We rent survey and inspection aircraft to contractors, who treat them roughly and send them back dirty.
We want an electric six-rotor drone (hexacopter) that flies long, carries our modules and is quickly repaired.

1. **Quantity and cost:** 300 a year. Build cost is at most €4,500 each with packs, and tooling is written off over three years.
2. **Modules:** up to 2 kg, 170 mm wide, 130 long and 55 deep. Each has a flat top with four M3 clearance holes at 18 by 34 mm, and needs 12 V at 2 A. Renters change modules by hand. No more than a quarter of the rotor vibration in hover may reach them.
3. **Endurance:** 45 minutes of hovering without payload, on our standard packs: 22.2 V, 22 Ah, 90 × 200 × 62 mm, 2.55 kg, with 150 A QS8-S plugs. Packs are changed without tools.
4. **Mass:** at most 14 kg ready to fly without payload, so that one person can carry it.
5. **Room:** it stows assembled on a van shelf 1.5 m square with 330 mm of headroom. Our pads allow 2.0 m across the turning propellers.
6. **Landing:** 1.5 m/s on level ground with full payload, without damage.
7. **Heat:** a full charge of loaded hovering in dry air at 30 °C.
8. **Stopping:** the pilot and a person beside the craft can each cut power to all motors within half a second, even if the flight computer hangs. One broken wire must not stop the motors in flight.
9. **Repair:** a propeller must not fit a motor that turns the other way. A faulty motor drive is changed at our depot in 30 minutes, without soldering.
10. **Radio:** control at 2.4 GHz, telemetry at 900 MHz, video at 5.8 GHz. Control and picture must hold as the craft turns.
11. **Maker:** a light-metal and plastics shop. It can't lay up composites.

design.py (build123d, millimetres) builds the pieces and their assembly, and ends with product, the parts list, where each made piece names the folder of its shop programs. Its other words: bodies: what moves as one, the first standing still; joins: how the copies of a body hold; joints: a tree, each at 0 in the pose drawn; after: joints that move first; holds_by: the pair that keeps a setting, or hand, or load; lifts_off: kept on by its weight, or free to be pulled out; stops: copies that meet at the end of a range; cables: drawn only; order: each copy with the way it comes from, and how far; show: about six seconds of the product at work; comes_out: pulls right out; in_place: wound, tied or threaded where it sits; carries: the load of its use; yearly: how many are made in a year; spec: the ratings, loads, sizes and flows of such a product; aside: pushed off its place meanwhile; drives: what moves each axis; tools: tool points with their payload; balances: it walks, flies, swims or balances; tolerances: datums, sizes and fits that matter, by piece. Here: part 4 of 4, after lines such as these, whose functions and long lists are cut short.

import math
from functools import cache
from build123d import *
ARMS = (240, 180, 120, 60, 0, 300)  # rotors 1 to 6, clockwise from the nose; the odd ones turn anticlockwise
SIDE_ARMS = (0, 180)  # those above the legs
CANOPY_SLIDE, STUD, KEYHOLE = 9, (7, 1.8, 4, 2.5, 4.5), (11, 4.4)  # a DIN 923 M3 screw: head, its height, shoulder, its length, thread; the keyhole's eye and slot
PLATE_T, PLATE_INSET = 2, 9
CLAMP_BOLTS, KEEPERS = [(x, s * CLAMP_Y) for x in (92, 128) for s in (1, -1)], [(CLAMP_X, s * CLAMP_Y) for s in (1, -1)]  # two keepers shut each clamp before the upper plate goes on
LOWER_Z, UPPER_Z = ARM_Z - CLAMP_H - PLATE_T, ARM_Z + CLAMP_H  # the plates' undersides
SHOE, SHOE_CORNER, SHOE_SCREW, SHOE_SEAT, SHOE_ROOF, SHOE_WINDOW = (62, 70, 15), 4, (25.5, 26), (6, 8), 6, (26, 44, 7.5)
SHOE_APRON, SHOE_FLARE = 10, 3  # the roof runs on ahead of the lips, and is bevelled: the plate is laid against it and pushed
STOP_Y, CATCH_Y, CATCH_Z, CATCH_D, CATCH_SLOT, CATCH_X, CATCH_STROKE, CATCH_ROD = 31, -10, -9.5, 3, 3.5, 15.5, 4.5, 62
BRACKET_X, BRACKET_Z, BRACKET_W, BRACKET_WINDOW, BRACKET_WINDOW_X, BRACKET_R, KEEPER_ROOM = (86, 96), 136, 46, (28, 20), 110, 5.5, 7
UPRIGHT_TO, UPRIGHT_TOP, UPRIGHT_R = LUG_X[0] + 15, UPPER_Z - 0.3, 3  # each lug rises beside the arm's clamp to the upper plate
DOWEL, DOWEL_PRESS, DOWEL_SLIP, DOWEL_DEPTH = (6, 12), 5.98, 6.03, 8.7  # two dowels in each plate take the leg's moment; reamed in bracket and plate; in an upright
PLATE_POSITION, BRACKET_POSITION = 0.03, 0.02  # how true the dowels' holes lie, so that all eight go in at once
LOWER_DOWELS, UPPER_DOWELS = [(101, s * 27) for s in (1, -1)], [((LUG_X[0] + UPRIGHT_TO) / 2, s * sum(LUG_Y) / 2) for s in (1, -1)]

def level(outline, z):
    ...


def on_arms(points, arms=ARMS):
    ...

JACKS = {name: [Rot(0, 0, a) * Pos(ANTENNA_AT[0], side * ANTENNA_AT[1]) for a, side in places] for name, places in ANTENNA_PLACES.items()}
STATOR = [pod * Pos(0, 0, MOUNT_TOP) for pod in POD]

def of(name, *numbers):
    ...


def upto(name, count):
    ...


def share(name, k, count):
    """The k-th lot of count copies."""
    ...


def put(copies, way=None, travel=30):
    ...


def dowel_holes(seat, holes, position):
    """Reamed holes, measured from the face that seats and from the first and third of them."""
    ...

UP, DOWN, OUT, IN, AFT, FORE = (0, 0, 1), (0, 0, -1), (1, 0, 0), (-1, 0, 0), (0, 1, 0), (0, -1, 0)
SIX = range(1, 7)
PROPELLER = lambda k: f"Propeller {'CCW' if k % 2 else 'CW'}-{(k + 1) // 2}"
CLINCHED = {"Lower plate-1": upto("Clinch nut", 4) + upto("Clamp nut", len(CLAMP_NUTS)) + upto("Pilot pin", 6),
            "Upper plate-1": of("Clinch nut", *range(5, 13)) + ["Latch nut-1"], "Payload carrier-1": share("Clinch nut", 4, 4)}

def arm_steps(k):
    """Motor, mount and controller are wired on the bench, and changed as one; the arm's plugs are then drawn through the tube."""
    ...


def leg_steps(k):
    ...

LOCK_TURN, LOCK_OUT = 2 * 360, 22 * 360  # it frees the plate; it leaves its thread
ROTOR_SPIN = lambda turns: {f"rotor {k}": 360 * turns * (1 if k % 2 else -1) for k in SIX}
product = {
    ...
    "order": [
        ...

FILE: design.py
        *(step for k in SIX for step in (put([f"Root clamp-{k}"], UP), {"group": f"arm {k}", "steps": arm_steps(k)}, put([f"@arm {k}"], UP, 60), put([f"Root cap-{k}"], UP),
                                         put(share("Keeper screw", k, 2), DOWN))),
        put(upto("Arm plug", 6), UP, 45), put(["Shoulder ring-1"], UP, 50),
        {"group": "upper plate", "steps": [put(["Upper plate-1"]), put(CLINCHED["Upper plate-1"], DOWN), put(of("Plate grommet", 6, 7), UP), put(["Latch body-1", "Latch pin-1"], DOWN),
                                           put(upto("Battery inlet", 2), UP), put(upto("Inlet screw", 4), UP), put(["Button bracket-1"], UP), put(upto("Button screw", 2), UP),
                                           put(["Arming button-1"], AFT), put(["Panel nut-1"], FORE, 20)]},
        put(["@upper plate"], UP),
        *(step for k, a in enumerate(SIDE_ARMS, 1) for step in ({"group": f"bracket {k}", "steps": [put([f"Leg bracket-{k}"]), put(share("Bracket dowel", k, 4), UP, 15)]},
                                                                put([f"@bracket {k}"], DOWN, 65), put(share("Clamp bolt", ARMS.index(a) + 1, 4), UP, 50))),
        put([bolt for k in SIX if ARMS[k - 1] not in SIDE_ARMS for bolt in share("Clamp bolt", k, 4)], UP, 50),
        put(upto("Shoulder screw", 4), UP), put(upto("Cable lug", 4), DOWN, 10), put(upto("Terminal screw", 4), DOWN),
        *(step for k in (1, 2) for step in ({"group": f"leg {k}", "steps": leg_steps(k)}, put([f"@leg {k}"], DOWN, 40), put(share("Leg screw", k, 4), DOWN))),
        {"group": "carrier", "steps": [put(["Payload carrier-1"]), put(CLINCHED["Payload carrier-1"], UP), put(["Payload outlet-1"], DOWN), put(["Panel nut-2"], UP),
                                       *(put([f"Payload damper-{k}", f"Damper sleeve-{k}"], UP) for k in range(1, 5))]},
        put(share("Snubbing washer", 1, 4), DOWN), put(["@carrier"], DOWN), put(share("Snubbing washer", 2, 4), DOWN), put(upto("Carrier screw", 4), DOWN),
        put([copy for name, places in JACKS.items() for copy in upto(name, len(places))], DOWN),
        {"group": "belly", "steps": [put(["Belly cover-1"]), put(["Belly lip-1"], FORE), put(["Belly lip-2"], AFT)]},
        put(["@belly"], DOWN, 60), put(upto("Belly washer", 4), DOWN), put(upto("Belly screw", 4), DOWN),
        {"group": "shoe", "steps": [put(["Payload shoe-1"]), put(["Stop screw-1"], DOWN), put(["Catch body-1", "Catch pin-1"], OUT)]}, put(["@shoe"], DOWN), put(upto("Shoe screw", 4), DOWN),
        put(["Canopy gasket-1"], UP, 70), put(upto("Deck spacer", 8), UP),
        {"group": "deck", "steps": [put(["Battery deck-1"]), put(["Battery pad-1"], UP), put(of("Stop pad", 1, 2), FORE, 10), put(of("Stop pad", 3, 4), AFT, 10)]},
        put(["@deck"], UP), put(upto("Deck screw", 6), UP),
        put(["Receiver bracket-1"], UP), put(["Positioning unit-1"], UP), put(["Lamp board-1"], UP), put(upto("Bracket screw", 2), UP),
        *({"put": [f"Battery-{k}"], "path": [[0, 0, 3], [x, 0, 0], [0, 0, 90]]} for k, x in ((1, 26), (2, -26))),
        {"put": upto("Battery strap", 2), "in_place": "threaded"}, put(upto("Battery plug", 2), UP),
        {"group": "canopy", "steps": [put(["Canopy rim-1"]), put(upto("Rim insert", 4), DOWN, 10), put(upto("Canopy screw", 4), DOWN, 10), put(["Lamp lens-1"], UP, 15), put(["Canopy-1"], UP)]},
        {"put": ["@canopy"], "path": [[0, CANOPY_SLIDE, 0], [0, 0, 110]], "aside": {"Latch pin-1": [0, 0, -CATCH_STROKE]}},
        *(step for k in SIX for step in ({"group": f"propeller {k}", "steps": [put([PROPELLER(k)]), put(share("Propeller sleeve", k, 4), UP)]}, put([f"@propeller {k}"], UP))),
        put(upto("Propeller screw", 24), UP),
        *(step for k in SIX for step in ({"group": f"cap {k}", "steps": [put([f"Hub cap-{k}"]), put([f"Cap insert-{k}"], DOWN, 10)]}, put([f"@cap {k}"], UP))),
        {**put(["Payload plate-1"], FORE, SHOE[1] + SHOE_APRON), "aside": {"Catch pin-1": [CATCH_STROKE, 0, 0]}}, put(["Lock screw-1"], IN, 20),
    ],
    "show": [{"move": {"catch": CATCH_STROKE, "lock": LOCK_TURN}, "seconds": 0.3}, {"move": {"payload": 45}, "seconds": 0.5}, {"move": {"payload": 0}, "seconds": 0.5},
             {"move": {"catch": 0, "lock": 0}, "seconds": 0.3}, {"light": True, "seconds": 0.3},
             {"move": ROTOR_SPIN(1), "seconds": 1.2, "steady": True}, {"move": ROTOR_SPIN(9), "seconds": 3, "steady": True}],
    "tolerances": {
        **{name: dowel_holes((UPPER_DOWELS[0][0], 0, 0), level(on_arms(dowels, SIDE_ARMS), PLATE_T / 2), PLATE_POSITION)
           for name, dowels in (("Lower plate", LOWER_DOWELS), ("Upper plate", UPPER_DOWELS))},
        "Leg bracket": dowel_holes((CLAMP_BOLTS[0][0], 0, LOWER_Z), level(LOWER_DOWELS, (BRACKET_Z + LOWER_Z) / 2) + level(UPPER_DOWELS[::-1], UPRIGHT_TOP - DOWEL_DEPTH / 2), BRACKET_POSITION),
    },
    "carries": [{"on": ["Payload plate-1"], "newtons": 20}],
    "spec": {
        "grams": 10900,
        "volts": 22.2, "watts": 1300, "run_hours": 0.75,  # hovering without payload until the packs are empty; 38 minutes with a reserve
        "loads": [*({"on": f"Motor mount-{k}", "newtons": 46, "way": list(UP), "at": list(STATOR[k - 1].position)} for k in (1, 2)),  # full thrust; the other arms mirror these
                  {"on": "Lower plate-1", "newtons": 1150, "way": list(DOWN)}],  # on top of the weight, in a landing at 1.5 m/s with payload
        # Each leg is a spring of 21 N/mm: that landing gives it 650 N and 31 mm, with 360 MPa in its rails and 400 in its bracket, where 7075-T6 yields at 503.
        # Its 222 N m go into the plates as 3.7 kN on each dowel, past the arm's clamp and without friction: 310 MPa on the holes, and 380 at most in the plates
    },
}
